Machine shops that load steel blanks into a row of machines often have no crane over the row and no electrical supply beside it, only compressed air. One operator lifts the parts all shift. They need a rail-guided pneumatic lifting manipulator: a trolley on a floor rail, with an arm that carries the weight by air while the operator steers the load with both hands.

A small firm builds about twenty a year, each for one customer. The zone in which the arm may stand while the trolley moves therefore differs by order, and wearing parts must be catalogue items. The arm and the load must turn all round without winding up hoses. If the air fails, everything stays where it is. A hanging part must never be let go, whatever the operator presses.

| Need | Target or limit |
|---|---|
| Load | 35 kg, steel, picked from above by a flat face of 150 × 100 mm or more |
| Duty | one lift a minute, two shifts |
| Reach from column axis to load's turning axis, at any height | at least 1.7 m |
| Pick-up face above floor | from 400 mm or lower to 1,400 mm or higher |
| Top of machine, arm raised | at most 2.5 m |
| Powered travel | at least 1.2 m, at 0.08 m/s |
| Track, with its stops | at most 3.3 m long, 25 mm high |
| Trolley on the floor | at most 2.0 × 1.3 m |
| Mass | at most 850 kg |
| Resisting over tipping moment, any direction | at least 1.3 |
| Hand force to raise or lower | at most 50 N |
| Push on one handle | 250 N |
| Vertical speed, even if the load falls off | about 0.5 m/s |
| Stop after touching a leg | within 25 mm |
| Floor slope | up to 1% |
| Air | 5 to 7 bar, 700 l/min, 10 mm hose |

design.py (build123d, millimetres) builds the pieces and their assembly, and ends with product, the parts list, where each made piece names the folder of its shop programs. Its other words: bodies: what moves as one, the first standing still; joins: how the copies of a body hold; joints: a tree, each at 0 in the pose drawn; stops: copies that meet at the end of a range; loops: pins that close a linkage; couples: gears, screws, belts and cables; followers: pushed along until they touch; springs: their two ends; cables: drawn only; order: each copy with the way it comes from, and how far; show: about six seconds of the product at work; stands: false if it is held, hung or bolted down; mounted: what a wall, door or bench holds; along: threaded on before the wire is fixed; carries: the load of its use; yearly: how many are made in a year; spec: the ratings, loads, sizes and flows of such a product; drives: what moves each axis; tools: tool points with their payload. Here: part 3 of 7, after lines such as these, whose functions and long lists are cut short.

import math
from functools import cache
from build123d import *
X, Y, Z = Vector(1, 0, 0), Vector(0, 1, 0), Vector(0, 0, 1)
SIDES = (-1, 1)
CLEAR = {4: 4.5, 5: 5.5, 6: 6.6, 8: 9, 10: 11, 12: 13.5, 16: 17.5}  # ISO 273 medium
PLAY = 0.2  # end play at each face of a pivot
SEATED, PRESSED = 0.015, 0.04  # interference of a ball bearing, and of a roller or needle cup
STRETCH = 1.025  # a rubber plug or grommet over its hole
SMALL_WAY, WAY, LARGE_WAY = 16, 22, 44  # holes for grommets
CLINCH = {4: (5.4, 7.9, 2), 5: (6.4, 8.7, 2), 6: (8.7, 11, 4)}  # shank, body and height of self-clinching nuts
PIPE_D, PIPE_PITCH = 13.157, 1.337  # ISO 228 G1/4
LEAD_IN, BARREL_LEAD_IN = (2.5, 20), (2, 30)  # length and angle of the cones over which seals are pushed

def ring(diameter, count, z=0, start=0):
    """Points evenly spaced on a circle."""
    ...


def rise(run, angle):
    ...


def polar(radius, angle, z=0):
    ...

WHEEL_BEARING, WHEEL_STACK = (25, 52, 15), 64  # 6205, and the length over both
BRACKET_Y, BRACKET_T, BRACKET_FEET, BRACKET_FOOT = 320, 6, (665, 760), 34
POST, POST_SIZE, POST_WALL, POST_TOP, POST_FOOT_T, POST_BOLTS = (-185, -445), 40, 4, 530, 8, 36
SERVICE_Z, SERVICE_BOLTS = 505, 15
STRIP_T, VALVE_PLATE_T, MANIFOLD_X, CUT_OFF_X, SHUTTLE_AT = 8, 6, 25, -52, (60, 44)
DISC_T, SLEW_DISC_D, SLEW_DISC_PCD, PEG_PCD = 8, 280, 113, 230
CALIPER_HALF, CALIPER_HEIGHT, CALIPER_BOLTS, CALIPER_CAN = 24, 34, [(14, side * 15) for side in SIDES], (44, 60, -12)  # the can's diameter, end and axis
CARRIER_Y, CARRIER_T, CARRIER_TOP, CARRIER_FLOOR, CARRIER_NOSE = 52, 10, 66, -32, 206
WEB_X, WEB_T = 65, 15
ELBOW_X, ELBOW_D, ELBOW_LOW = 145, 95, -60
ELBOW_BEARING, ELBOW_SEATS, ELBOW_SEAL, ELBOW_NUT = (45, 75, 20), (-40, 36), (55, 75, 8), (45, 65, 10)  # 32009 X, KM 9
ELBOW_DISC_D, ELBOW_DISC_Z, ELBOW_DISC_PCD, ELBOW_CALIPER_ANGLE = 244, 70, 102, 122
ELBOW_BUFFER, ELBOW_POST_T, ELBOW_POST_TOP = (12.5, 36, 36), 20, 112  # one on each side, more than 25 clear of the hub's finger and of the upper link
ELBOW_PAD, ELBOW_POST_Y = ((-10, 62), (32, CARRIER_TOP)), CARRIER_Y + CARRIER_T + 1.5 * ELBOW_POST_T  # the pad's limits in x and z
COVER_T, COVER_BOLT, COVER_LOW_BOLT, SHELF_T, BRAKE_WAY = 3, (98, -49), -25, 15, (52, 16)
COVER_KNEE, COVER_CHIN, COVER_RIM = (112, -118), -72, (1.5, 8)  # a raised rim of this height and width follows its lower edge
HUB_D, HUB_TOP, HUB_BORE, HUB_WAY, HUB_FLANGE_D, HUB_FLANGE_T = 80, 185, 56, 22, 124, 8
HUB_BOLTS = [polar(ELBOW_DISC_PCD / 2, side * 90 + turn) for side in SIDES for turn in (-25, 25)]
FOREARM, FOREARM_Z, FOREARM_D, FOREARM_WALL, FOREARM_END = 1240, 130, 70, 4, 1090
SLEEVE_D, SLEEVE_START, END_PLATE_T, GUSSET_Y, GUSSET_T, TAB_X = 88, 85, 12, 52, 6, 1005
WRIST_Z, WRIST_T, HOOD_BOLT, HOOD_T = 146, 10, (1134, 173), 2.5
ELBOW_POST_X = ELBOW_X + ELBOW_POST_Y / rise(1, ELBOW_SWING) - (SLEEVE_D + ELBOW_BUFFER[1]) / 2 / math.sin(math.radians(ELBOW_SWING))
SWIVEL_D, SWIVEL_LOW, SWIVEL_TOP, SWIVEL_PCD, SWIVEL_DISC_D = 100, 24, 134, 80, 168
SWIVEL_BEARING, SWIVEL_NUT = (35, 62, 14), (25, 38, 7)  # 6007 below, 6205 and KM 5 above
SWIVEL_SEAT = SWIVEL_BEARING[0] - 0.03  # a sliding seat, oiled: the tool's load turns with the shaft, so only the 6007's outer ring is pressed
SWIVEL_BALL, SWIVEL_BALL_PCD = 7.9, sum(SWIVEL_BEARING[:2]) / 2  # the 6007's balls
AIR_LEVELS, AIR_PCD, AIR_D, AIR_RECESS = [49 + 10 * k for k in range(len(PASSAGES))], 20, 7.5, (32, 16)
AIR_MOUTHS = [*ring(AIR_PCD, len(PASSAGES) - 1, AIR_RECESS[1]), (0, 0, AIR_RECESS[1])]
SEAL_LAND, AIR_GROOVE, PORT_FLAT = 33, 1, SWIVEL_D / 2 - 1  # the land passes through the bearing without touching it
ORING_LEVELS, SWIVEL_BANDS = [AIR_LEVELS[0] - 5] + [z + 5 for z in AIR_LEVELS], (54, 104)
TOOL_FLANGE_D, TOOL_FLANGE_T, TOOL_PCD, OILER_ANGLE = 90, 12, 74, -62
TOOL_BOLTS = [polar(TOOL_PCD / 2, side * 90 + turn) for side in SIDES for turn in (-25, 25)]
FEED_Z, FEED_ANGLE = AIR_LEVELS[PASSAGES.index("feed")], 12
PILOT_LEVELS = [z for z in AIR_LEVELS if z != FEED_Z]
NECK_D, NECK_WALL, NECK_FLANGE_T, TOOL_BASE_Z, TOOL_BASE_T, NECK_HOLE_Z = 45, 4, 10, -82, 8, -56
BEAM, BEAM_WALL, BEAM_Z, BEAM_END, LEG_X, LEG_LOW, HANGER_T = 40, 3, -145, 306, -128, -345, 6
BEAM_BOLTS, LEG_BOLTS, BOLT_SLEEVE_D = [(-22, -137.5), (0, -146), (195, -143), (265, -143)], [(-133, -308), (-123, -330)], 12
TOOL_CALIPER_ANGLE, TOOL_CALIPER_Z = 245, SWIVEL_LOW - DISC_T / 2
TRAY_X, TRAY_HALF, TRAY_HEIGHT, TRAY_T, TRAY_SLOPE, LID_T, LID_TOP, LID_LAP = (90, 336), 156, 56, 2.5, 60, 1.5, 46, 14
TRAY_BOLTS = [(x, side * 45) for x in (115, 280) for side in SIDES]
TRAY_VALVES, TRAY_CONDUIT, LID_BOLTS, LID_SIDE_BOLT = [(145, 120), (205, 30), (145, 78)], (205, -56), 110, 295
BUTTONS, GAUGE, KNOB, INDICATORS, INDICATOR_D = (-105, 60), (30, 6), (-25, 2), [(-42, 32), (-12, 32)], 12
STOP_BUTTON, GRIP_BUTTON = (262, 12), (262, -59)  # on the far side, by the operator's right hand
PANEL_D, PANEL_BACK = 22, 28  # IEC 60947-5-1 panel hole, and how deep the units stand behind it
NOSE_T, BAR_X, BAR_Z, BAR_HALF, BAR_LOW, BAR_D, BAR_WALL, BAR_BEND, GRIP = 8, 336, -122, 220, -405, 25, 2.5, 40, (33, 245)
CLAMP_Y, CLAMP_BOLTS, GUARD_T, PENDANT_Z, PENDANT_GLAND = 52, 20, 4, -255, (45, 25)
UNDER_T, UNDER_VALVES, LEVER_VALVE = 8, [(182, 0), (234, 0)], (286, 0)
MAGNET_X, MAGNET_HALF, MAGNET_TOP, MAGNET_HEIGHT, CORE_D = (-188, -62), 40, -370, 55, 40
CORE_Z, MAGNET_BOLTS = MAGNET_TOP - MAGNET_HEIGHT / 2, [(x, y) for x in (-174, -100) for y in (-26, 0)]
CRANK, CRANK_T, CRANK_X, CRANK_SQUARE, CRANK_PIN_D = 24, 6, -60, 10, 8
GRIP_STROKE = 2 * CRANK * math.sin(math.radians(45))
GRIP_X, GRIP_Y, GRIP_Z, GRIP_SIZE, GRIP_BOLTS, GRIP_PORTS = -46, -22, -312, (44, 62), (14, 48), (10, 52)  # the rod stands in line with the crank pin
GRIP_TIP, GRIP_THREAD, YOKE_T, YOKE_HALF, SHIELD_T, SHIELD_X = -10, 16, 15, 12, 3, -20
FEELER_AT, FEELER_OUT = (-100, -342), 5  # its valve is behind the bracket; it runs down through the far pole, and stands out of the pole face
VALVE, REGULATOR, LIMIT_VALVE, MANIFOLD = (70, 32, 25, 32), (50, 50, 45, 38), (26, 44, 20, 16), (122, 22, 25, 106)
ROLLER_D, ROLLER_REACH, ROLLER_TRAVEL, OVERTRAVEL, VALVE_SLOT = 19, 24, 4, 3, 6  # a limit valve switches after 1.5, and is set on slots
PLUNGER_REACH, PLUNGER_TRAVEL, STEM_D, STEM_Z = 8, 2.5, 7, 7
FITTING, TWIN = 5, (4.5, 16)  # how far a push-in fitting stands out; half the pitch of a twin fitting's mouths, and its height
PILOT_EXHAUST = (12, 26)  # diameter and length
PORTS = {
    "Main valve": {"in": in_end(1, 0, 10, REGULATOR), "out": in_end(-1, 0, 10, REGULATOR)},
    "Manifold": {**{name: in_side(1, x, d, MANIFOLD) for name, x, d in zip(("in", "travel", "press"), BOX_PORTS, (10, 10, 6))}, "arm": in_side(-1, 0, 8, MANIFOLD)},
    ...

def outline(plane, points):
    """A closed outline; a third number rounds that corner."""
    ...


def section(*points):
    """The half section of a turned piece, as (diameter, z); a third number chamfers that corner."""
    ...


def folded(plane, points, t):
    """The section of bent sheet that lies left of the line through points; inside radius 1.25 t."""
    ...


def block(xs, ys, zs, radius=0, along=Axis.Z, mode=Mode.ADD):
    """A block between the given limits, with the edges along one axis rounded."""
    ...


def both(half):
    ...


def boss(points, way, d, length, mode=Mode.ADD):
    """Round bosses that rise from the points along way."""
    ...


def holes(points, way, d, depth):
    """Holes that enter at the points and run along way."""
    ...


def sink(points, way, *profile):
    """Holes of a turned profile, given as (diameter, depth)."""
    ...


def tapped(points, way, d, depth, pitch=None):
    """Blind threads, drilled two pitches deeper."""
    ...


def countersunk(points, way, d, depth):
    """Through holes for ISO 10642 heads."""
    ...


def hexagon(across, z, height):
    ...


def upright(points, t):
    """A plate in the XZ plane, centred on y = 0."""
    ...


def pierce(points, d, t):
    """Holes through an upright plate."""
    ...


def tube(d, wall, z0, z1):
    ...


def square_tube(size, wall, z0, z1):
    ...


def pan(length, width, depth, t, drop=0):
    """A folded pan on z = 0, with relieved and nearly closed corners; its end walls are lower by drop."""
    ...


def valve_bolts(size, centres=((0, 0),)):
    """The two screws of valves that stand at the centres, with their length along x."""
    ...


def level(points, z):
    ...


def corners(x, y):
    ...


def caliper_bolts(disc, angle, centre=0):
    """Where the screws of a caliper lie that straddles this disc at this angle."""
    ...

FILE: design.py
def make_carrier_floor():
    with BuildPart() as floor:
        extrude(outline(Plane.XY, [(WEB_X + WEB_T, -CARRIER_Y), (ELBOW_X, -CARRIER_Y), (ELBOW_X, -30), (ELBOW_X - 34, 28), (WEB_X + WEB_T, 28)]), -CARRIER_T)
        holes([(ELBOW_X, 0, 0)], -Z, ELBOW_D, CARRIER_T)
    return floor.part


def make_elbow_housing():
    seat, waist, (low, high), step = ELBOW_BEARING[1] - PRESSED, ELBOW_BEARING[1] - 8, ELBOW_SEATS, CARRIER_TOP - CARRIER_T
    with BuildPart() as housing:
        revolve(section((seat, ELBOW_LOW, 1), (ELBOW_D, ELBOW_LOW, 1), (ELBOW_D, step), (ELBOW_D - 8, step), (ELBOW_D - 8, CARRIER_TOP, 1), (seat, CARRIER_TOP, 1),
                        (seat, high), (waist, high), (waist, low), (seat, low)), Axis.Z)
        tapped([(ELBOW_D / 2, 0, COVER_LOW_BOLT)], -X, 5, 10)
    return housing.part


def make_elbow_pad():
    """It stands the post off the carrier's side."""
    (back, front), (low, high) = ELBOW_PAD
    with BuildPart() as pad:
        upright([(back, low, 3), (front - 26, low, 6), (front, low + 16, 6), (front, high, 2), (back, high, 2)], ELBOW_POST_T)
    return pad.part


def make_elbow_post():
    """It reaches back under the forearm's sweep, and rises where that ends."""
    front, (low, high), x, top = ELBOW_PAD[0][1] - 28, ELBOW_PAD[1], ELBOW_POST_X, ELBOW_POST_TOP
    with BuildPart() as post:
        upright([(front, low, 3), (front, high, 3), (x + 50, high, 30), (x + 12, top - 24, 12), (x + 12, top), (x - 12, top), (x - 12, top - 40, 20), (x + 52, low, 50)], ELBOW_POST_T)
        tapped([(x, 0, top)], -Z, 12, 23)
    return post.part


def make_elbow_buffer():
    """With the sleeve's foam it takes the 9 J of a forearm swung at 0.5 m/s in 11 mm, with about 2 kN."""
    bore, d, height = ELBOW_BUFFER
    with BuildPart() as buffer:
        revolve(section((bore, 0), (d, 0, 3), (d, height, 3), (bore, height)), Axis.Z)
    return buffer.part


SHELF_TOP = ELBOW_DISC_Z + DISC_T / 2 - CALIPER_HEIGHT


def make_caliper_shelf():
    root = CARRIER_Y + CARRIER_T
    with BuildPart() as shelf:
        extrude(outline(Plane.XY, [(60, root), (132, root), (92, 143, 8), (42, 112, 8)]), -SHELF_T)
        holes(level(caliper_bolts(ELBOW_DISC_D, ELBOW_CALIPER_ANGLE, ELBOW_X), 0), -Z, CLEAR[8], SHELF_T)
    return shelf.part


def make_elbow_cover():
    """It slides on from the front, over the side plates."""
    half, nose, back = CARRIER_Y + CARRIER_T + PLAY, CARRIER_NOSE, COVER_BOLT[0] - 8
    (knee, low), (proud, width), top = COVER_KNEE, COVER_RIM, CARRIER_TOP + 2
    rim = [(knee, low + width), (back, low + width)]
    with BuildPart() as cover:
        for wall, high, edge, mode in ((COVER_T + proud, COVER_CHIN + width, rim, Mode.ADD), (COVER_T, top, [(back, top)], Mode.ADD), (0, top, [(back, top)], Mode.SUBTRACT)):
            with BuildPart(mode=mode):
                upright([(back, low - wall), (knee, low - wall, 20), (nose + wall, COVER_CHIN - wall, 14 + wall), (nose + wall, high), *edge], 2 * (half + wall))
                extrude(outline(Plane.XY, [(back, -half - wall), (nose + wall, -half - wall, 14 + wall), (nose + wall, half + wall, 14 + wall), (back, half + wall)]), 200, both=True, mode=Mode.INTERSECT)
        block((back - 10, 191), both(100), (SHELF_TOP - SHELF_T - 1, 100), 4, Axis.Y, Mode.SUBTRACT)
        block((back - 10, 168), both(half - 2), (-140, -80), 10, mode=Mode.SUBTRACT)
        pierce([COVER_BOLT], CLEAR[6], 2 * (half + COVER_T))
        boss([(nose, 0, COVER_LOW_BOLT)], -X, 12, nose - ELBOW_X - ELBOW_D / 2)
        holes([(nose + COVER_T, 0, z) for z in (CARRIER_TOP - CARRIER_T / 2, COVER_LOW_BOLT)], -X, CLEAR[5], 20)
    return cover.part


# Forearm
ELBOW_NUT_TOP = ELBOW_SEATS[0] - ELBOW_BEARING[2]
HUB_LOW = ELBOW_NUT_TOP - ELBOW_NUT[2] - 3


def make_elbow_hub():
    d, shoulder, flange = ELBOW_BEARING[0], ELBOW_SEATS[1] + ELBOW_BEARING[2], ELBOW_DISC_Z + DISC_T
    with BuildPart() as hub:
        revolve(section((HUB_WAY, HUB_LOW), (d, HUB_LOW, 1.5), (d, shoulder), (ELBOW_SEAL[0], shoulder, 1), (ELBOW_SEAL[0], flange), (HUB_FLANGE_D, flange, 1), (HUB_FLANGE_D, flange + HUB_FLANGE_T, 1),
                        (HUB_D, flange + HUB_FLANGE_T, 3), (HUB_D, HUB_TOP, 2), (HUB_BORE, HUB_TOP, 1), (HUB_BORE, 95), (HUB_WAY, 95)), Axis.Z)
        holes(level(HUB_BOLTS, flange), Z, CLEAR[8], HUB_FLANGE_T)
        holes([(HUB_D / 2, 0, FOREARM_Z)], -X, 25, 20)
    return hub.part


def make_elbow_disc():
    with BuildPart() as disc:
        tube(ELBOW_DISC_D, (ELBOW_DISC_D - ELBOW_SEAL[0] - 0.4) / 2, 0, DISC_T)
        holes(HUB_BOLTS, Z, 8, DISC_T)
    return disc.part


def make_hub_finger():
    with BuildPart() as finger:
        extrude(outline(Plane.XY, [(-30, -18), (-30, 18), (-130, 12, 10), (-130, -12, 10)]), STRIP_T / 2, both=True)
        holes([(0, 0, -STRIP_T / 2)], Z, HUB_D, STRIP_T)
    return finger.part


def plug(bore, d, height):
    neck = round(STRETCH * bore, 1)
    with BuildPart() as part:
        revolve(section((bore - 4, -8), (neck, -8, 1.5), (neck, 0), (d, 0), (d, height, 1.5), (0, height), (0, height - 2), (bore - 4, height - 2)), Axis.Z)
    return part.part


def make_hub_plug():
    return plug(HUB_BORE, 66, 3)


FOREARM_START = 19


def make_forearm_tube():
    with BuildPart() as part:
        boss([(FOREARM_START, 0, 0)], X, FOREARM_D, FOREARM_END - FOREARM_START)
        holes([(FOREARM_START, 0, 0)], X, FOREARM_D - 2 * FOREARM_WALL, FOREARM_END - FOREARM_START)
        holes([(0, 0, -FOREARM_D)], Z, HUB_D, 2 * FOREARM_D)
    return part.part


def make_sleeve():
    """Slit foam padding."""
    with BuildPart() as sleeve:
        revolve(section((FOREARM_D + 0.1, SLEEVE_START), (SLEEVE_D, SLEEVE_START, 2), (SLEEVE_D, FOREARM_END - 7, 2), (FOREARM_D + 0.1, FOREARM_END - 7)), Axis.Z)
        block((0, SLEEVE_D), both(0.5), (0, FOREARM_END), mode=Mode.SUBTRACT)
        block((0, SLEEVE_D), both(8), (TAB_X - 16, TAB_X + 16), mode=Mode.SUBTRACT)
    return sleeve.part


def make_forearm_tab():
    with BuildPart() as tab:
        upright([(-10, 0), (-10, -24, 6), (10, -24, 6), (10, 0)], GUSSET_T)
    return tab.part


def make_end_plate():
    with BuildPart() as plate:
        block(both(52), both(GUSSET_Y + GUSSET_T + 4), (0, END_PLATE_T), 4)
        holes([(0, 0, 0)], Z, 50, END_PLATE_T)
    return plate.part


def make_gusset():
    root, top = FOREARM_END + END_PLATE_T, WRIST_Z + WRIST_T
    with BuildPart() as gusset:
        upright([(root, 88), (root + 24, 88, 6), (root + 66, 132, 20), (FOREARM - 20, WRIST_Z), (FOREARM - 20, top), (root + 58, top, 3), (root + 58, 182, 3), (root, 182)], GUSSET_T)
        pierce([HOOD_BOLT], CLEAR[5], GUSSET_T)
    return gusset.part


def make_wrist_plate():
    with BuildPart() as plate:
        extrude(outline(Plane.XY, [(-85, -GUSSET_Y), (GUSSET_Y, -GUSSET_Y, 40), (GUSSET_Y, GUSSET_Y, 40), (-85, GUSSET_Y)]), WRIST_T)
        holes([(0, 0, 0)], Z, 46, WRIST_T)
        holes(ring(SWIVEL_PCD, 4, start=45), Z, CLEAR[8], WRIST_T)
    return plate.part


def make_wrist_pointer():
    with BuildPart() as pointer:
        upright([(-10, 0), (10, 0), (10, 56, 4), (-10, 56, 4)], GUSSET_T)
    return pointer.part


def make_hood():
    """It shields the tubes between forearm and swivel."""
    x, z = HOOD_BOLT
    with BuildPart() as hood:
        extrude(folded(Plane.YZ.offset(x - 16), [(GUSSET_Y, z - 9), (GUSSET_Y, z + 36), (-GUSSET_Y, z + 36), (-GUSSET_Y, z - 9)], HOOD_T), 34)
        for side in SIDES:
            extrude(outline(Plane.XZ.offset(-side * GUSSET_Y), [(x - 16, z - 9), (x - 16, z + 28), (x - 30, z + 8), (x - 30, z - 9)]), side * HOOD_T)
        pierce([HOOD_BOLT], CLINCH[5][0], 2 * GUSSET_Y)
    return hood.part


# Tool swivel
PORT_FLATS = [(180, AIR_LEVELS[0] - 6, AIR_LEVELS[-1] + 6), *[(angle, FEED_Z - 9, FEED_Z + 9) for angle in (FEED_ANGLE, OILER_ANGLE)]]  # angle, from and to


def make_swivel_housing():
    """Its O-rings are squeezed 12%; each port has a milled flat for its sealing washer."""
    width = SWIVEL_BEARING[2]
    bore, seat, upper, top_seat = SEAL_LAND + 0.1, SWIVEL_BEARING[1] - SEATED, WHEEL_BEARING[1] - SEATED, SWIVEL_TOP - WHEEL_BEARING[2]
    grooves = [point for z in ORING_LEVELS[::-1] for point in ((bore, z + 1.35), (SEAL_LAND + 3.5, z + 1.35), (SEAL_LAND + 3.5, z - 1.35), (bore, z - 1.35))]
    bands = [point for z in SWIVEL_BANDS for point in ((SWIVEL_D, z - 1), (SWIVEL_D - 1, z - 1), (SWIVEL_D - 1, z + 1), (SWIVEL_D, z + 1))]
    with BuildPart() as housing:
        revolve(section((seat, SWIVEL_LOW, 0.5), (SWIVEL_D + 8, SWIVEL_LOW, 1), (SWIVEL_D + 8, SWIVEL_LOW + 14, 1), (SWIVEL_D, SWIVEL_LOW + 14), *bands, (SWIVEL_D, SWIVEL_TOP, 2), (upper, SWIVEL_TOP, 0.5),
                        (upper, top_seat), (44, top_seat), (44, top_seat - 1), (bore, top_seat - 1), *grooves, (bore, SWIVEL_LOW + width + 1), (54, SWIVEL_LOW + width + 1), (54, SWIVEL_LOW + width), (seat, SWIVEL_LOW + width)), Axis.Z)
        for angle, *zs in PORT_FLATS:
            with Locations(Rot(0, 0, angle)):
                block((PORT_FLAT, SWIVEL_D), both(15), zs, mode=Mode.SUBTRACT)
        tapped(ring(SWIVEL_PCD, 4, SWIVEL_TOP, 45), -Z, 8, 17)
        tapped(ring(SWIVEL_PCD, 4, SWIVEL_LOW, 45), Z, 6, 12)
        sink([(-PORT_FLAT, 0, z) for z in PILOT_LEVELS], X, (5, 0), (5, 8), (4.2, 8), (4.2, 36), (0, 36))
        for angle in (FEED_ANGLE, OILER_ANGLE):
            sink([polar(PORT_FLAT, angle, FEED_Z)], -Vector(polar(1, angle)), (8, 0), (8, 12), (6.75, 12), (6.75, 16), (4.2, 16.8), (4.2, 36), (0, 36))
    return housing.part


SHAFT_TOP = SWIVEL_TOP + SWIVEL_NUT[2] + 3


def shaft_section(grooved=True):
    """The air grooves have flanks, and the land a nose, as flat as a seal's lead-in."""
    d, seat_end, top_seat = SWIVEL_SEAT, SWIVEL_LOW + SWIVEL_BEARING[2] - 0.5, SWIVEL_TOP - WHEEL_BEARING[2]
    half, root = AIR_GROOVE / rise(1, LEAD_IN[1]) + 0.4, SEAL_LAND - 2 * AIR_GROOVE
    grooves = [point for z in AIR_LEVELS for point in ((SEAL_LAND, z - half), (root, z - 0.4), (root, z + 0.4), (SEAL_LAND, z + half))]
    return section((0, AIR_RECESS[1]), AIR_RECESS, (AIR_RECESS[0], 0), (TOOL_FLANGE_D, 0, 1), (TOOL_FLANGE_D, TOOL_FLANGE_T, 1), (42, TOOL_FLANGE_T), (42, SWIVEL_LOW), (d, SWIVEL_LOW), (d, seat_end),
                   (SEAL_LAND, seat_end + 1), *grooves * grooved, (SEAL_LAND, top_seat - LEAD_IN[0]), (SEAL_LAND - 2 * rise(*LEAD_IN), top_seat), (WHEEL_BEARING[0], top_seat), (WHEEL_BEARING[0], SHAFT_TOP, 1), (0, SHAFT_TOP))


def make_swivel_shaft():
    """Seven air passages run from a recess in its flange to ring grooves between the O-rings. It slides through the lower bearing by hand, and hangs on the upper one by its nut."""
    with BuildPart() as shaft:
        revolve(shaft_section(), Axis.Z)
        holes(TOOL_BOLTS, Z, 8, TOOL_FLANGE_T)
        for k, (mouth, z) in enumerate(zip(AIR_MOUTHS, AIR_LEVELS)):
            depth, out = z + 2 - AIR_RECESS[1], Vector(polar(1, 60 * k))
            sink([mouth], Z, (AIR_D, 0), (AIR_D, depth), (0, depth + 0.3 * AIR_D))
            holes([out * SEAL_LAND / 2 + Z * z], -out, 3, SEAL_LAND / 2 - out.dot(Vector(mouth)))
    return shaft.part


def make_swivel_bearing_inner():
    """The balls run in its groove, and so hold it in the outer ring."""
    with BuildPart() as part:
        add(inner_ring(*SWIVEL_BEARING))
        with Locations((0, 0, SWIVEL_BEARING[2] / 2)):
            Torus(SWIVEL_BALL_PCD / 2, SWIVEL_BALL / 2 + 0.05, mode=Mode.SUBTRACT)
    return part.part


def make_swivel_bearing_outer():
    with BuildPart() as part:
        add(outer_ring(*SWIVEL_BEARING))
        with Locations((0, 0, SWIVEL_BEARING[2] / 2)):
            Torus(SWIVEL_BALL_PCD / 2, SWIVEL_BALL / 2)
    return part.part


def make_swivel_disc():
    with BuildPart() as disc:
        tube(SWIVEL_DISC_D, (SWIVEL_DISC_D - 54) / 2, 0, DISC_T)
        countersunk(ring(SWIVEL_PCD, 4, start=45), Z, 6, DISC_T)
    return disc.part


def make_swivel_cap():
    return plug(46, 58, 27)


def make_tool_regulator():
    """Its stud points along -z, and its knob along x."""
    with BuildPart() as regulator:
        boss([(0, 0, -9)], Z, 8, 9)
        hexagon(13, 0, 14)
        block((-18, 26), both(20), (14, 62), 4, Axis.X)
        boss([(26, 0, 46)], X, 24, 6)
        boss([(26, 0, 22)], X, 9, 6)
        holes([(0, 0, -9)], Z, 4, 20)
    return regulator.part


def make_oiler():
    """Its stud points along -z, and its cup stands along x."""
    with BuildPart() as oiler:
        boss([(0, 0, -9)], Z, 8, 9)
        hexagon(13, 0, 18)
        boss([(-18, 0, 22)], X, 22, 34)
        holes([(0, 0, -9)], Z, 2, 20)
    return oiler.part


def make_oiler_cup():
    with BuildPart() as cup:
        boss([(16, 0, 22)], X, 34, 34)
        fillet(cup.edges().filter_by(GeomType.CIRCLE), 4)
    return cup.part

# Tool
BEAM_LOW, BASE_LOW = BEAM_Z - BEAM / 2, TOOL_BASE_Z - TOOL_BASE_T


def make_neck_flange():
    with BuildPart() as flange:
        tube(TOOL_FLANGE_D, (TOOL_FLANGE_D - 34) / 2, -NECK_FLANGE_T, 0)
        holes(TOOL_BOLTS, -Z, CLEAR[8], NECK_FLANGE_T)
    return flange.part


def make_neck():
    with BuildPart() as neck:
        tube(NECK_D, NECK_WALL, TOOL_BASE_Z, -NECK_FLANGE_T)
        holes([(NECK_D / 2, 0, NECK_HOLE_Z)], -X, WAY, 12)
    return neck.part


def make_tool_base():
    with BuildPart() as base:
        extrude(outline(Plane.XY, [(-82, -92, 12), (-22, -118, 12), (10, -58, 10), (295, -58, 8), (295, 58, 8), (-50, 58, 20), (-82, 10, 20)]), -TOOL_BASE_T)
        holes(level(TRAY_BOLTS, 0), -Z, 6, TOOL_BASE_T)
        holes(TOOL_BOLTS, -Z, 14, TOOL_BASE_T)  # the flange's screws and their key go through these
        holes(level(caliper_bolts(SWIVEL_DISC_D, TOOL_CALIPER_ANGLE), 0), -Z, CLEAR[8], TOOL_BASE_T)
    return base.part


def make_neck_hanger():
    with BuildPart() as hanger:
        upright([(-72, BASE_LOW), (-18, BEAM_LOW + 8, 8), (8, BEAM_LOW + 8, 8), (62, BASE_LOW)], HANGER_T)
        pierce(BEAM_BOLTS[:2], CLEAR[8], HANGER_T)
    return hanger.part


def make_box_hanger():
    with BuildPart() as hanger:
        upright([(168, BASE_LOW), (168, BEAM_LOW + 8, 4), (292, BEAM_LOW + 8, 4), (292, BASE_LOW)], HANGER_T)
        pierce(BEAM_BOLTS[2:], CLEAR[8], HANGER_T)
    return hanger.part


def mitred(length, bolts):
    """Square tube along z, cut at 45 degrees through its origin."""
    with BuildPart() as part:
        square_tube(BEAM, BEAM_WALL, -BEAM, length)
        split(bisect_by=Plane((0, 0, 0), z_dir=(-1, 0, 1)))
        pierce(bolts, BOLT_SLEEVE_D + 0.1, BEAM)
    return part.part


def make_beam():
    return mitred(BEAM_END - LEG_X, [(BEAM_Z - z, x - LEG_X) for x, z in BEAM_BOLTS])


def make_leg():
    return mitred(BEAM_Z - LEG_LOW, [(x - LEG_X, BEAM_Z - z) for x, z in LEG_BOLTS])


def make_bolt_sleeve():
    """Welded through both walls and ground flush, it keeps a bolt from crushing the tube."""
    with BuildPart() as sleeve:
        tube(BOLT_SLEEVE_D, (BOLT_SLEEVE_D - CLEAR[8]) / 2, 0, BEAM)
    return sleeve.part


CLAMP_SCREWS = [(side * CLAMP_Y, BAR_Z + up) for side in SIDES for up in both(CLAMP_BOLTS)]


def make_nose_plate():
    with BuildPart() as plate:
        upright([(-CLAMP_Y - 18, BEAM_LOW - 6, 5), (CLAMP_Y + 18, BEAM_LOW - 6, 5), (CLAMP_Y + 18, BAR_Z + 31, 5), (-CLAMP_Y - 18, BAR_Z + 31, 5)], NOSE_T)
        pierce(CLAMP_SCREWS, CLEAR[6], NOSE_T)
    return plate.part


UNDER_BOLTS = [(x, side * VALVE[3] / 2) for x, _ in (*UNDER_VALVES, LEVER_VALVE) for side in SIDES]


def make_under_plate():
    with BuildPart() as plate:
        block((162, BEAM_END - 4), both(36), (-UNDER_T, 0), 6)
        holes(level(UNDER_BOLTS, 0), -Z, 4, UNDER_T)
    return plate.part


FEELER_WAY = (FEELER_AT[0], BEAM / 2 + BRACKET_T + STEM_Z, MAGNET_TOP)


def make_gripper_bracket():
    face, xs = BEAM / 2, (MAGNET_X[0] - 14, MAGNET_X[1] + 6)
    with BuildPart() as bracket:
        extrude(folded(Plane.YZ.offset(xs[0]), [(-MAGNET_HALF - 3, MAGNET_TOP), (face + BRACKET_T, MAGNET_TOP), (face + BRACKET_T, GRIP_Z + GRIP_SIZE[1])], BRACKET_T), xs[1] - xs[0])
        block((xs[1] - 10, GRIP_X + 14), (face, face + BRACKET_T), (GRIP_Z, GRIP_Z + GRIP_SIZE[1]))
        holes(level(MAGNET_BOLTS, MAGNET_TOP), Z, CLEAR[6], BRACKET_T)
        holes([(x, face, z) for x, z in LEG_BOLTS], Y, CLEAR[8], BRACKET_T)
        holes([(x, face, z) for x, z in valve_bolts(LIMIT_VALVE, [FEELER_AT])], Y, 4, BRACKET_T)
        holes([(GRIP_X, face, GRIP_Z + z) for z in GRIP_BOLTS], Y, CLEAR[5], BRACKET_T)
    return bracket.part


def make_magnet():
    """Two pole pieces round the bore of the core."""
    low = MAGNET_TOP - MAGNET_HEIGHT
    with BuildPart() as magnet:
        block(MAGNET_X, both(MAGNET_HALF), (low, MAGNET_TOP), 3, Axis.X)
        extrude(outline(Plane.YZ, [(-12, low), (12, low), (0, low + 4)]), MAGNET_X[0], mode=Mode.SUBTRACT)
        for side in SIDES:
            for z in (-14, -28, -42):
                block((MAGNET_X[0] + 6, MAGNET_X[1] - 6), (side * (MAGNET_HALF - 1), side * MAGNET_HALF), (MAGNET_TOP + z - 1, MAGNET_TOP + z + 1), mode=Mode.SUBTRACT)
        holes([(MAGNET_X[0], 0, CORE_Z)], X, CORE_D - 9.9, MAGNET_X[1] - MAGNET_X[0] - 8)
        holes([(MAGNET_X[1], 0, CORE_Z)], -X, 15.06, 8)
        holes(level(MAGNET_BOLTS, MAGNET_TOP), -Z, 6, 11.5)
        holes([FEELER_WAY], -Z, STEM_D + 2, MAGNET_HEIGHT)
    return magnet.part


def make_magnet_cover():
    with BuildPart() as cover:
        block((MAGNET_X[0] - 11, MAGNET_X[0]), both(MAGNET_HALF), (MAGNET_TOP - MAGNET_HEIGHT + 2, MAGNET_TOP - 1), 5, Axis.X)
    return cover.part


def make_magnet_core():
    end = CRANK_X + CRANK_T - 0.2
    with BuildPart() as core:
        boss([(MAGNET_X[0] + 0.1, 0, 0)], X, CORE_D - 10, MAGNET_X[1] - MAGNET_X[0] - 8.2)
        boss([(MAGNET_X[1] - 9, 0, 0)], X, 15, CRANK_X - MAGNET_X[1] + 9)
        block((CRANK_X, end), both(CRANK_SQUARE / 2), both(CRANK_SQUARE / 2), 1, Axis.X)
        holes([(end, 0, 0)], -X, 6, 14)
    return core.part


def make_crank():
    with BuildPart() as crank:
        extrude(outline(Plane.YZ, [(12, -12, 10), (12, 12, 10), (-CRANK - 9, 8, 7), (-CRANK - 9, -8, 7)]), CRANK_T)
        block((0, CRANK_T), both(CRANK_SQUARE / 2 + 0.1), both(CRANK_SQUARE / 2 + 0.1), 0.5, Axis.X, Mode.SUBTRACT)
        holes([(0, -CRANK, 0)], X, CRANK_PIN_D - 0.02, CRANK_T)
    return crank.part


SLOT_Z, YOKE_TOP = CORE_Z + GRIP_STROKE / 2, GRIP_Z + GRIP_TIP - 4
GRIP_BLOCK_W, GRIP_BLOCK_T = 25, BEAM / 2 - GRIP_Y - GRIP_SIZE[0] / 2


def make_yoke():
    """A fork on the end of the rod, open toward +x; it turns the crank a quarter turn."""
    half, floor = CRANK_PIN_D / 2 + 0.1, -CRANK - GRIP_Y - CRANK_PIN_D / 2 - 0.5
    with BuildPart() as yoke:
        upright([(-YOKE_HALF, YOKE_TOP, 2), (-YOKE_HALF, SLOT_Z - half - 5, 3), (YOKE_HALF, SLOT_Z - half - 5, 1), (YOKE_HALF, SLOT_Z - half), (floor, SLOT_Z - half, 4), (floor, SLOT_Z + half, 4),
                 (YOKE_HALF, SLOT_Z + half), (YOKE_HALF, YOKE_TOP, 2)], YOKE_T)
        tapped([(0, 0, YOKE_TOP)], -Z, 8, GRIP_THREAD)
    return yoke.part


def make_grip_block():
    with BuildPart() as part:
        block(both(GRIP_BLOCK_W / 2), both(GRIP_BLOCK_T / 2), (3, GRIP_SIZE[1] - 3))
        pierce([(0, z) for z in GRIP_BOLTS], CLEAR[5], GRIP_BLOCK_T)
    return part.part


def make_grip_cylinder():
    """A block cylinder of bore 25, mounted by its side, with a rod that can't turn; z from its lower face. A sprung bolt latches the rod when it is out, and only air on the return port draws it."""
    size, length = GRIP_SIZE
    with BuildPart() as barrel:
        block(both(size / 2), both(size / 2), (0, length), 7)
        boss([(-size / 2, -9, z) for z in GRIP_PORTS], -X, 11, 9)
        boss([(-size / 2, -9, 24)], -X, 14, 20)
        holes([(0, 0, 6)], Z, 25, length - 12)
        holes([(0, 0, 0)], Z, 12.06, 6)
        holes([(0, size / 2, z) for z in GRIP_BOLTS], -Y, 5, 8.5)
    return barrel.part


SENSOR_PORTS, SENSOR_TOP = [(-GRIP_SIZE[0] / 2 - x, 8) for x in (5, 15)], 35


def make_grip_sensor():
    """The piston's magnet opens it at the end of the stroke."""
    with BuildPart() as sensor:
        block((-GRIP_SIZE[0] / 2 - 20, -GRIP_SIZE[0] / 2), (2, 14), (2, SENSOR_TOP - FITTING), 1)
        boss(level(SENSOR_PORTS, SENSOR_TOP), -Z, 9, FITTING)
    return sensor.part


def make_grip_rod():
    tip = GRIP_TIP - GRIP_THREAD
    with BuildPart() as rod:
        revolve(section((0, tip), (8, tip, 0.6), (8, GRIP_TIP), (12, GRIP_TIP), (12, 6 + GRIP_STROKE), (24.9, 6 + GRIP_STROKE), (24.9, GRIP_SIZE[1] - 6), (0, GRIP_SIZE[1] - 6)), Axis.Z)
    return rod.part


def make_gripper_guard():
    back, web, low, high = BEAM / 2 + BRACKET_T + SHIELD_T, SHIELD_X, MAGNET_TOP - MAGNET_HEIGHT + 2, GRIP_Z + GRIP_SIZE[1] + 6
    with BuildPart() as guard:
        extrude(folded(Plane.XY.offset(low), [(web - 34, -50), (web, -50), (web, back), (GRIP_X - 9, back)], SHIELD_T), high - low)
        holes([(GRIP_X, back, GRIP_Z + z) for z in GRIP_BOLTS], -Y, CLEAR[5], SHIELD_T)
        holes([(web, y, low + 20 + 28 * k) for y in (-28, 6) for k in range(6)], -X, 6.5, SHIELD_T)
    return guard.part


TRAY_TOP, TRAY_RUN = TOOL_BASE_Z + TRAY_HEIGHT, TRAY_HEIGHT / math.tan(math.radians(TRAY_SLOPE))
TRAY_FACE = Vector(math.sin(math.radians(TRAY_SLOPE)), 0, -math.cos(math.radians(TRAY_SLOPE)))
BUTTON_SPOTS = [(TRAY_X[1] - TRAY_RUN * 0.55, y, TOOL_BASE_Z + TRAY_HEIGHT * 0.45) for y in BUTTONS]
LID_SPAN, LID_HALF, LID_BOLT_Z = (TRAY_X[0] - LID_T, TRAY_X[1] + LID_T + 1), TRAY_HALF + LID_T + 0.3, TRAY_TOP - LID_LAP / 2


def make_tray():
    """The control box's lower half, with a sloping front for the release buttons."""
    back, front, knee, relief = *TRAY_X, TRAY_X[1] - TRAY_RUN, 2.25 * TRAY_T + 0.5
    high, low = TRAY_TOP, TOOL_BASE_Z + relief + TRAY_T
    with BuildPart() as tray:
        extrude(folded(Plane.XZ, [(back, high), (back, TOOL_BASE_Z), (knee, TOOL_BASE_Z), (front, high)], TRAY_T), TRAY_HALF - relief, both=True)
        extrude(folded(Plane.YZ.offset(back + relief), [(-TRAY_HALF, high), (-TRAY_HALF, TOOL_BASE_Z), (TRAY_HALF, TOOL_BASE_Z), (TRAY_HALF, high)], TRAY_T), knee - 4 - back - relief)
        for side in SIDES:
            extrude(outline(Plane.XZ.offset(-side * TRAY_HALF), [(back + 1, low), (knee + 1, low), (front - 4, high), (back + 1, high)]), side * TRAY_T)
        holes(level(TRAY_BOLTS, TOOL_BASE_Z), Z, CLEAR[6], TRAY_T)
        holes([(back, y, LID_BOLT_Z) for y in both(LID_BOLTS)], X, CLINCH[4][0], TRAY_T)
        holes([(LID_SIDE_BOLT, -TRAY_HALF, LID_BOLT_Z)], Y, CLINCH[4][0], 2 * TRAY_HALF)
        holes([(back, 0, NECK_HOLE_Z)], X, WAY, TRAY_T)
        holes([(TRAY_CONDUIT[0], -TRAY_HALF, TRAY_CONDUIT[1])], Y, WAY, TRAY_T)
        holes(BUTTON_SPOTS, -TRAY_FACE, PANEL_D + 0.3, TRAY_T)
        holes([(GRIP_BUTTON[0], TRAY_HALF, GRIP_BUTTON[1])], -Y, PANEL_D + 0.3, TRAY_T)
    return tray.part


def make_tray_plate():
    """The valves are screwed to it."""
    with BuildPart() as plate:
        block((TRAY_X[0] + 10, TRAY_BOLTS[-1][0] + 12), (-60, 140), (0, VALVE_PLATE_T), 5)
        holes(level(TRAY_BOLTS, 0), Z, CLEAR[6], VALVE_PLATE_T)
        holes(level(valve_bolts(VALVE, TRAY_VALVES), 0), Z, 4, VALVE_PLATE_T)
    return plate.part


LID_MID, LID_DEPTH = sum(LID_SPAN) / 2, LID_TOP - TRAY_TOP + LID_LAP


def make_lid():
    """On its top, about its middle."""
    length, width = LID_SPAN[1] - LID_SPAN[0], 2 * LID_HALF
    with BuildPart() as lid:
        pan(length, width, LID_DEPTH, LID_T)
        holes([(-length / 2, y, LID_DEPTH - LID_LAP / 2) for y in both(LID_BOLTS)], X, CLEAR[4], LID_T)
        holes([(LID_SIDE_BOLT - LID_MID, -LID_HALF, LID_DEPTH - LID_LAP / 2)], Y, CLEAR[4], width)
        holes([(length / 2, -y, LID_TOP - z) for y, z in (GAUGE, KNOB)], -X, PANEL_D + 0.3, LID_T)
        holes([(length / 2, -y, LID_TOP - z) for y, z in INDICATORS], -X, INDICATOR_D + 0.3, LID_T)
        holes([(STOP_BUTTON[0] - LID_MID, -LID_HALF, LID_TOP - STOP_BUTTON[1])], Y, PANEL_D + 0.3, LID_T)
    return lid.part


def make_handlebar():
    drop = BAR_LOW - BAR_Z
    with BuildPart() as bar:
        with BuildLine():
            FilletPolyline((0, -BAR_HALF, drop), (0, -BAR_HALF, 0), (0, BAR_HALF, 0), (0, BAR_HALF, drop), radius=BAR_BEND)
        with BuildSketch(Plane((0, -BAR_HALF, drop))):
            Circle(BAR_D / 2)
            Circle(BAR_D / 2 - BAR_WALL, mode=Mode.SUBTRACT)
        sweep()
    return bar.part


def make_grip():
    d, length = GRIP
    with BuildPart() as grip:
        revolve(section((0, -5), (d, -5, 3), (d, length - 5, 1.5), (BAR_D - 0.8, length - 5), (BAR_D - 0.8, 0), (0, 0)), Axis.Z)
    return grip.part


CLAMP_HALF = BAR_X - BEAM_END - NOSE_T


def clamp_half(hole):
    """One half of a split clamp, about the bar."""
    with BuildPart() as clamp:
        block((0.5, CLAMP_HALF), both(15), both(CLAMP_BOLTS + 9))
        holes([(0, -15, 0)], Y, BAR_D, 30)
        holes([(0, 0, z) for z in both(CLAMP_BOLTS)], X, hole, CLAMP_HALF)
    return clamp.part


def make_bar_saddle():
    return clamp_half(6)


def make_bar_clamp():
    return clamp_half(CLEAR[6])


def make_hand_guard():
    top, half = BAR_Z - CLAMP_BOLTS + 10, 138
    with BuildPart() as guard:
        upright([(-half, top - 14, 14), (-half, -368, 6), (-half + 22, -368, 6), (-half + 34, -318, 40), (half - 34, -318, 40), (half - 22, -368, 6), (half, -368, 6), (half, top - 14, 14),
                 (CLAMP_Y + 30, top - 14), (CLAMP_Y + 15, top), (-CLAMP_Y - 15, top), (-CLAMP_Y - 30, top - 14)], GUARD_T)
        pierce(CLAMP_SCREWS[::2], CLEAR[6], GUARD_T)
        pierce([(0, PENDANT_Z + z) for z in both(40)], CLEAR[5], GUARD_T)
        pierce([(-PENDANT_GLAND[1], PENDANT_Z + PENDANT_GLAND[0])], 17, GUARD_T)
    return guard.part


def make_pendant():
    """Forward and back, held to run; x is upward."""
    with BuildPart() as pendant:
        block(both(62), both(42), (0, 16), 12)
        fillet(pendant.edges().group_by(Axis.Z)[-1], 4)
        boss([(x, 0, 16) for x in both(24)], Z, 26, 5)
        boss([(*PENDANT_GLAND, 0)], -Z, 15, 12)
        holes([(x, 0, 0) for x in both(40)], Z, 5, 11)  # brass inserts
    return pendant.part


def make_pendant_head():
    with BuildPart() as head:
        block((62, 100), both(45), (0, 14), 3)
    return head.part


# Bought pneumatic units
def valve_body(size):
    length, width, height, _ = size
    block(both(length / 2), both(width / 2), (0, height), 3)
    holes(level(valve_bolts(size), 0), Z, CLEAR[4], height)


def valve(name, size=VALVE):
    with BuildPart() as part:
        valve_body(size)
        for point, way, d in PORTS[name].values():
            boss([point], way, d + 5, FITTING)
            holes([Vector(point) + way * FITTING], -way, d, FITTING - 0.5)
    return part.part


def make_twin_fitting():
    """Its stem is pushed into a port."""
    half, height = TWIN
    with BuildPart() as twin:
        boss([(0, 0, 0)], -Z, 4.03, 4)
        block(both(2 * half), both(half), (0, height), half - 0.5)
        holes([(x, 0, height) for x in both(half)], -Z, 4, 4)
    return twin.part


def make_press_valve():
    with BuildPart() as part:
        add(valve("Press valve"))
        boss([(0, 0, VALVE[2])], Z, 18, 16)
    return part.part


def regulator(name):
    """Its knob points along +y."""
    _, width, height, _ = REGULATOR
    with BuildPart() as part:
        add(valve(name, REGULATOR))
        boss([(0, width / 2, height / 2)], Y, 34, 14)
        boss([(0, 0, height)], Z, 26, 8)
    return part.part


def grommet(hole):
    """Its neck points along -z."""
    bore, neck = hole - 4.5, round(STRETCH * hole, 1)
    with BuildPart() as part:
        revolve(section((bore, -6), (neck, -6, 0.8), (neck, 0), (hole + 6, 0), (hole + 6, 2.5, 1), (bore, 2.5)), Axis.Z)
    return part.part


def make_post_cap():
    inside = round(STRETCH * (POST_SIZE / 2 - POST_WALL), 1)
    with BuildPart() as cap:
        block(both(POST_SIZE / 2), both(POST_SIZE / 2), (0, 3), 2 * POST_WALL)
        block(both(inside), both(inside), (-6, 0), POST_WALL + 0.4)
    return cap.part


def make_silencer():
    with BuildPart() as silencer:
        revolve(section((0, -7), (PIPE_D, -7, 1), (PIPE_D, 0), (23, 0, 2), (23, 55, 2), (0, 55)), Axis.Z)
    return silencer.part


def make_bleed_silencer():
    """A bulkhead elbow with a nozzle in it; its thread points along -z, and its silencer hangs along -x."""
    with BuildPart() as silencer:
        revolve(section((0, -PANEL_BACK), (9, -PANEL_BACK), (9, -14), (INDICATOR_D, -14, 0.6), (INDICATOR_D, 20, 2), (0, 20)), Axis.Z)
        hexagon(17, 0, 4)
        boss([(0, 0, 13)], -X, 10, 12)
        boss([(-12, 0, 13)], -X, 16, 22)
    return silencer.part


def make_pilot_exhaust():
    """Its stem is pushed into a pilot port of the travel valve."""
    d, length = PILOT_EXHAUST
    with BuildPart() as part:
        revolve(section((0, -4), (4.03, -4), (4.03, 0), (d, 0, 1), (d, length - FITTING, 1), (9, length - FITTING), (9, length), (4, length), (4, length - 4), (0, length - 4)), Axis.Z)
    return part.part


def make_travel_valve():
    with BuildPart() as part:
        add(valve("Travel valve"))
        boss([(0, -VALVE[1] / 2, VALVE[2] / 2)], -Y, 20, 8)
        holes([(0, -VALVE[1] / 2 - 8, VALVE[2] / 2)], Y, PIPE_D, 10)
    return part.part


def limit_valve(threaded=False):
    """Its plunger leaves along -y. It is set on slots, or has threads for screws from behind."""
    length, width, height, _ = LIMIT_VALVE
    with BuildPart() as part:
        block(both(length / 2), both(width / 2), (0, height), 3)
        if threaded:
            holes(level(valve_bolts(LIMIT_VALVE), 0), Z, 4, height)
        else:
            with BuildSketch(), Locations(*valve_bolts(LIMIT_VALVE)):
                SlotCenterToCenter(VALVE_SLOT, CLEAR[4], rotation=90)
            extrude(amount=height, mode=Mode.SUBTRACT)
        boss([(x, width / 2, height / 2) for x in both(6)], Y, 9, 8)
        holes([(0, -width / 2, STEM_Z)], Y, STEM_D + 0.06, width / 2 + ROLLER_TRAVEL)
    return part.part


def plunger(reach, pressed):
    """Of a limit valve: it stands out by reach, and is pressed in so far."""
    centre = STEM_D / 2 - LIMIT_VALVE[1] / 2 - reach
    with BuildPart() as part:
        boss([(0, centre, STEM_Z)], Y, STEM_D, pressed - OVERTRAVEL - centre)
        with Locations((0, centre, STEM_Z)):
            Sphere(STEM_D / 2)
    return part.part


def make_plunger():
    return plunger(PLUNGER_REACH, PLUNGER_TRAVEL)


def make_bottom_plunger():
    return plunger(PLUNGER_REACH + PLUNGER_TRAVEL, 0)


def make_feeler():
    return plunger(FEELER_AT[1] - LIMIT_VALVE[1] / 2 - MAGNET_TOP + MAGNET_HEIGHT + FEELER_OUT, 0)


def make_roller():
    """Of a limit valve, pressed in; it runs along z."""
    centre = ROLLER_D / 2 - LIMIT_VALVE[1] / 2 - ROLLER_REACH
    with BuildPart() as roller:
        boss([(0, centre, STEM_Z)], Y, STEM_D, ROLLER_TRAVEL - OVERTRAVEL - centre)
        boss([(-4, centre, STEM_Z)], X, ROLLER_D, 8)
    return roller.part


def make_brake_valve():
    with BuildPart() as part:
        add(valve("Brake valve"))
        holes([(-8, 0, VALVE[2])], X, 18.1, 16)
    return part.part


def make_brake_lever():
    """About its pivot, on top of the valve."""
    with BuildPart() as lever:
        boss([(-7.9, 0, 0)], X, 18, 15.8)
        boss([(0, 0, 0)], Z, 10, 22)
        boss([(0, 0, 22)], Z, 22, 168)
        fillet(lever.edges().group_by(Axis.Z)[-1], 3)
    return lever.part


def make_filter_regulator():
    """Its back lies on z = 0, with x upward and its ports along y."""
    with BuildPart() as unit:
        block(both(30), both(27), (0, 54), 6, Axis.X)
        boss([(30, 0, 27)], X, 30, 12)
        boss([(42, 0, 27)], X, 42, 50)
        boss([(0, 0, 54)], Z, 40, 12)
        for side in SIDES:
            boss([(0, side * 27, 27)], side * Y, 18, 8)
        holes([(x, 0, 0) for x in both(SERVICE_BOLTS)], Z, 5, 14)
        holes([(-30, 0, 27)], X, 24, 8)
    return unit.part


def make_filter_bowl():
    with BuildPart() as bowl:
        boss([(-30, 0, 27)], -X, 46, 135)
        fillet(bowl.edges().sort_by(Axis.X)[0], 12)
        boss([(-165, 0, 27)], -X, 14, 18)
        boss([(-30, 0, 27)], X, 24, 7)
    return bowl.part


def make_start_valve():
    with BuildPart() as valve:
        block((-60, 52), both(25), (0, 48), 4, Axis.X)
        boss([(-60, 0, 24)], -X, 24, 80)
        boss([(52, 0, 24)], X, 14, 6)
        holes([(26, 25, 26)], -Y, 10, 10)
        holes([(x, 0, 0) for x in both(SERVICE_BOLTS)], Z, 5, 14)
    return valve.part


def make_start_knob():
    with BuildPart() as knob:
        block((0, 52), (25, 40), (8, 44), 3, Axis.X)
        boss([(26, 25, 26)], -Y, 10, 9)
    return knob.part


def panel_unit(d, height):
    """A unit for a 22 mm panel hole; its thread points along -z."""
    with BuildPart() as unit:
        revolve(section((0, -PANEL_BACK), (PANEL_D - 4, -PANEL_BACK), (PANEL_D - 4, -14), (PANEL_D, -14), (PANEL_D, 0), (d, 0), (d, height, 2), (d - 8, height), (d - 8, height - 1), (0, height - 1)), Axis.Z)
    return unit.part


def push_button():
    """A round cap in a square bezel."""
    with BuildPart() as button:
        add(panel_unit(26, 10))
        block(both(15), both(15), (0, 7), 3)
    return button.part


def make_gauge():
    with BuildPart() as gauge:
        add(panel_unit(50, 12))
        holes([(0, 0, -PANEL_BACK)], Z, 4, FITTING)
    return gauge.part


def make_load_knob():
    return panel_unit(34, 26)


def make_stop_button():
    with BuildPart() as button:
        add(panel_unit(29, 12))
        revolve(section((0, 10), (20, 10), (20, 16), (40, 18), (40, 28, 4), (0, 28)), Axis.Z)
    return button.part


def make_indicator():
    """It shows white under pressure."""
    with BuildPart() as indicator:
        revolve(section((0, -PANEL_BACK), (9, -PANEL_BACK), (9, -14), (INDICATOR_D, -14, 0.6), (INDICATOR_D, 0), (18, 0), (18, 3), (14, 3), (14, 10, 3), (0, 10)), Axis.Z)
        holes([(0, 0, -PANEL_BACK)], Z, 4, FITTING)
    return indicator.part


def make_indicator_nut():
    with BuildPart() as nut:
        hexagon(15, 0, 4)
        holes([(0, 0, 0)], Z, INDICATOR_D, 4)
    return nut.part


def make_panel_nut():
    with BuildPart() as nut:
        hexagon(27, 0, 5)
        holes([(0, 0, 0)], Z, PANEL_D, 5)
    return nut.part


def make_port_fitting():
    with BuildPart() as fitting:
        revolve(section((2.5, -4), (5, -4), (5, 0), (8, 0), (8, 14), (4.1, 14), (4.1, 3), (2.5, 3)), Axis.Z)
        hexagon(8, 0, 3)
        holes([(0, 0, 0)], Z, 2.5, 3)
    return fitting.part


def make_cartridge_fitting():
    with BuildPart() as fitting:
        revolve(section((4.1, -9), (AIR_D + 0.03, -9, 0.5), (AIR_D + 0.03, 0), (9, 0), (9, 3), (4.1, 3)), Axis.Z)
    return fitting.part


def jaws():
    """About the rim of the disc, with x outward. They float on their mount, and centre themselves."""
    gap = DISC_T / 2 + 1
    block((-28, 26), both(CALIPER_HALF), (-CALIPER_HEIGHT, gap + 5.5), 5)
    block((-28, 3), both(CALIPER_HALF), both(gap), mode=Mode.SUBTRACT)


def make_caliper():
    """Springs in the can press the pad with 2500 N through a 6:1 wedge; air on a piston of bore 40 lifts it. At a friction of 0.4 it holds 255 N m at the slew and 220 at the elbow."""
    d, end, z = CALIPER_CAN
    with BuildPart() as caliper:
        jaws()
        boss([(20, 0, z)], X, d, end - 20)
        boss([(end, 0, z)], X, 9, FITTING)
        holes([(-12, 0, 0)], -Z, 28.06, CALIPER_HEIGHT - 6)
        holes([(x, y, -CALIPER_HEIGHT) for x, y in CALIPER_BOLTS], Z, 8, 16)
    return caliper.part


def make_tool_caliper():
    """The same jaws on a tall cylinder, which stands on the tool's base. Its springs press with 1125 N; air on two pistons of bore 42 lifts them."""
    low = TOOL_BASE_Z - TOOL_CALIPER_Z
    with BuildPart() as caliper:
        jaws()
        boss([(26, 0, -20)], X, 12, 9)
        block((-20, 34), both(32), (-22, -16), 4)
        boss([(6, 0, -CALIPER_HEIGHT)], -Z, 50, 34)
        block((-16, 28), both(CALIPER_HALF), (low, low + 18), 5)
        boss([(6 + x, y, low) for x, y in corners(14, 16)], Z, 9, -low - CALIPER_HEIGHT)
        holes([(-12, 0, 0)], -Z, 28.06, CALIPER_HEIGHT - 6)
        holes([(x, y, low) for x, y in CALIPER_BOLTS], Z, 8, 16)
    return caliper.part


def make_caliper_piston():
    with BuildPart() as piston:
        boss([(-12, 0, -DISC_T / 2 - 1)], -Z, 28, CALIPER_HEIGHT - 7 - DISC_T / 2)
    return piston.part


# Standard parts
ACROSS = {4: 7, 5: 8, 6: 10, 8: 13, 10: 16, 12: 18, 16: 24, 20: 30}
KEY_SIZE = {4: 3, 5: 4, 6: 5, 8: 6, 10: 8, 12: 10}
NUT_HEIGHT = {8: 6.8, 10: 8.4, 12: 10.8}


def socket(across, z, depth):
    with BuildSketch(Plane.XY.offset(z)) as sketch:
        RegularPolygon(across / 2, 6, major_radius=False)
    extrude(sketch.sketch, -depth, mode=Mode.SUBTRACT)


@cache
def hex_screw(d, length):
    """ISO 4017."""
    height = {6: 4, 8: 5.3, 10: 6.4, 16: 10}[d]
    with BuildPart() as screw:
        hexagon(ACROSS[d], 0, height)
        revolve(section((0, 0), (1.16 * ACROSS[d], 0), (1.16 * ACROSS[d], 0.85 * height), (ACROSS[d], height), (0, height)), Axis.Z, mode=Mode.INTERSECT)
        revolve(section((0, -length), (d, -length, 0.6), (d, 0), (0, 0)), Axis.Z)
    return screw.part


@cache
def cap_screw(d, length):
    """ISO 4762."""
    head = {4: 7, 5: 8.5, 6: 10, 8: 13, 10: 16, 12: 18}[d]
    with BuildPart() as screw:
        revolve(section((0, -length), (d, -length, 0.5), (d, 0), (head, 0), (head, d, 0.08 * d), (0, d)), Axis.Z)
        socket(KEY_SIZE[d], d, 0.55 * d)
    return screw.part


@cache
def button_screw(d, length):
    """ISO 7380."""
    head, height = {4: 7.6, 5: 9.5, 6: 10.5, 8: 14}[d], 0.55 * d
    with BuildPart() as screw:
        revolve(section((0, -length), (d, -length, 0.5), (d, 0), (head, 0), (head, 0.15 * height), (0.85 * head, 0.55 * height), (0.45 * head, height), (0, height)), Axis.Z)
        socket(0.62 * d, height, 0.6 * height)
    return screw.part


@cache
def countersunk_screw(d, length):
    """ISO 10642."""
    with BuildPart() as screw:
        revolve(section((0, -length), (d, -length, 0.1 * d), (d, -0.62 * d), (2.24 * d, 0), (0, 0)), Axis.Z)
        socket(0.62 * d, 0, 0.44 * d)
    return screw.part


def set_screw(d, length):
    """ISO 4026."""
    with BuildPart() as screw:
        revolve(section((0, -length), (d, -length, 0.6), (d, 0), (0, 0)), Axis.Z)
        socket(d / 2, 0, 3)
    return screw.part


@cache
def nut(d, height):
    """ISO 4032, or ISO 4035 if it is thin."""
    with BuildPart() as part:
        hexagon(ACROSS[d], 0, height)
        revolve(section((d, 0), (ACROSS[d], 0), (1.16 * ACROSS[d], 0.12 * height), (1.16 * ACROSS[d], 0.88 * height), (ACROSS[d], height), (d, height)), Axis.Z, mode=Mode.INTERSECT)
    return part.part


def plain_ring(bore, d, width):
    edge = [0.5] * (width > 5)
    with BuildPart() as part:
        revolve(section((bore, 0, *edge), (d, 0, *edge), (d, width, *edge), (bore, width, *edge)), Axis.Z)
    return part.part


def dowel(d, length):
    """ISO 2338."""
    with BuildPart() as part:
        revolve(section((0, 0), (d, 0, 0.8), (d, length, 0.8), (0, length)), Axis.Z)
    return part.part


def clinch_nut(d):
    shank, body, height = CLINCH[d]
    with BuildPart() as part:
        revolve(section((d, -0.9), (shank, -0.9), (shank, 0), (body, 0), (body, height), (d, height)), Axis.Z)
    return part.part


def e_clip():
    """DIN 6799 12."""
    with BuildPart() as clip:
        tube(23, 5.5, 0, 1.3)
        block((0, 12), both(5.2), (0, 1.3), mode=Mode.SUBTRACT)
    return clip.part


def o_ring(bore, cord):
    with BuildPart() as part:
        Torus((bore + cord) / 2, cord / 2)
    return part.part


def inner_ring(bore, d, width):
    return plain_ring(bore, bore + 0.32 * (d - bore), width)


def outer_ring(bore, d, width):
    """With the balls and seals of a deep-groove bearing."""
    with BuildPart() as part:
        race, shield = bore + 0.32 * (d - bore) + 0.1, bore + 0.7 * (d - bore)
        revolve(section((race, 0.3), (shield, 0.3), (shield, 0), (d, 0, 0.6), (d, width, 0.6), (shield, width), (shield, width - 0.3), (race, width - 0.3)), Axis.Z)
    return part.part


def bearing_cup(bore, d, width):
    """Of a tapered roller bearing; its back lies on z = 0."""
    with BuildPart() as cup:
        revolve(section((d - 14, 0), (d, 0, 0.5), (d, 0.76 * width), (d - 5, 0.76 * width)), Axis.Z)
    return cup.part


def bearing_cone(bore, d, width):
    """With its rollers and cage."""
    with BuildPart() as cone:
        revolve(section((bore, 0), (bore + 9, 0), (bore + 9, 1), (d - 13.6, 1), (d - 5.1, 0.76 * width), (d - 12, 0.85 * width), (bore + 14, width), (bore, width, 0.5)), Axis.Z)
    return cone.part


def lip_seal(bore, d, width):
    with BuildPart() as seal:
        revolve(section((d, 0, 0.5), (d, width, 0.5), (bore + 1, width), (bore, 1.5), (bore + 3, 0.5), (bore + 4, width - 2), (d - 3, width - 2), (d - 3, 0)), Axis.Z)
    return seal.part


def locknut(thread, d, width):
    """DIN 981, with four slots."""
    with BuildPart() as part:
        revolve(section((thread, 0), (d, 0), (d, width, 2), (thread, width)), Axis.Z)
        with PolarLocations(d / 2, 4):
            Box(5, 6, 3 * width, mode=Mode.SUBTRACT)
    return part.part


ALLOY, STEEL, S355, SHAFTING, STAINLESS = "aluminium 6061-T6", "mild steel S235", "structural steel S355", "hardened shaft steel", "stainless steel 304"
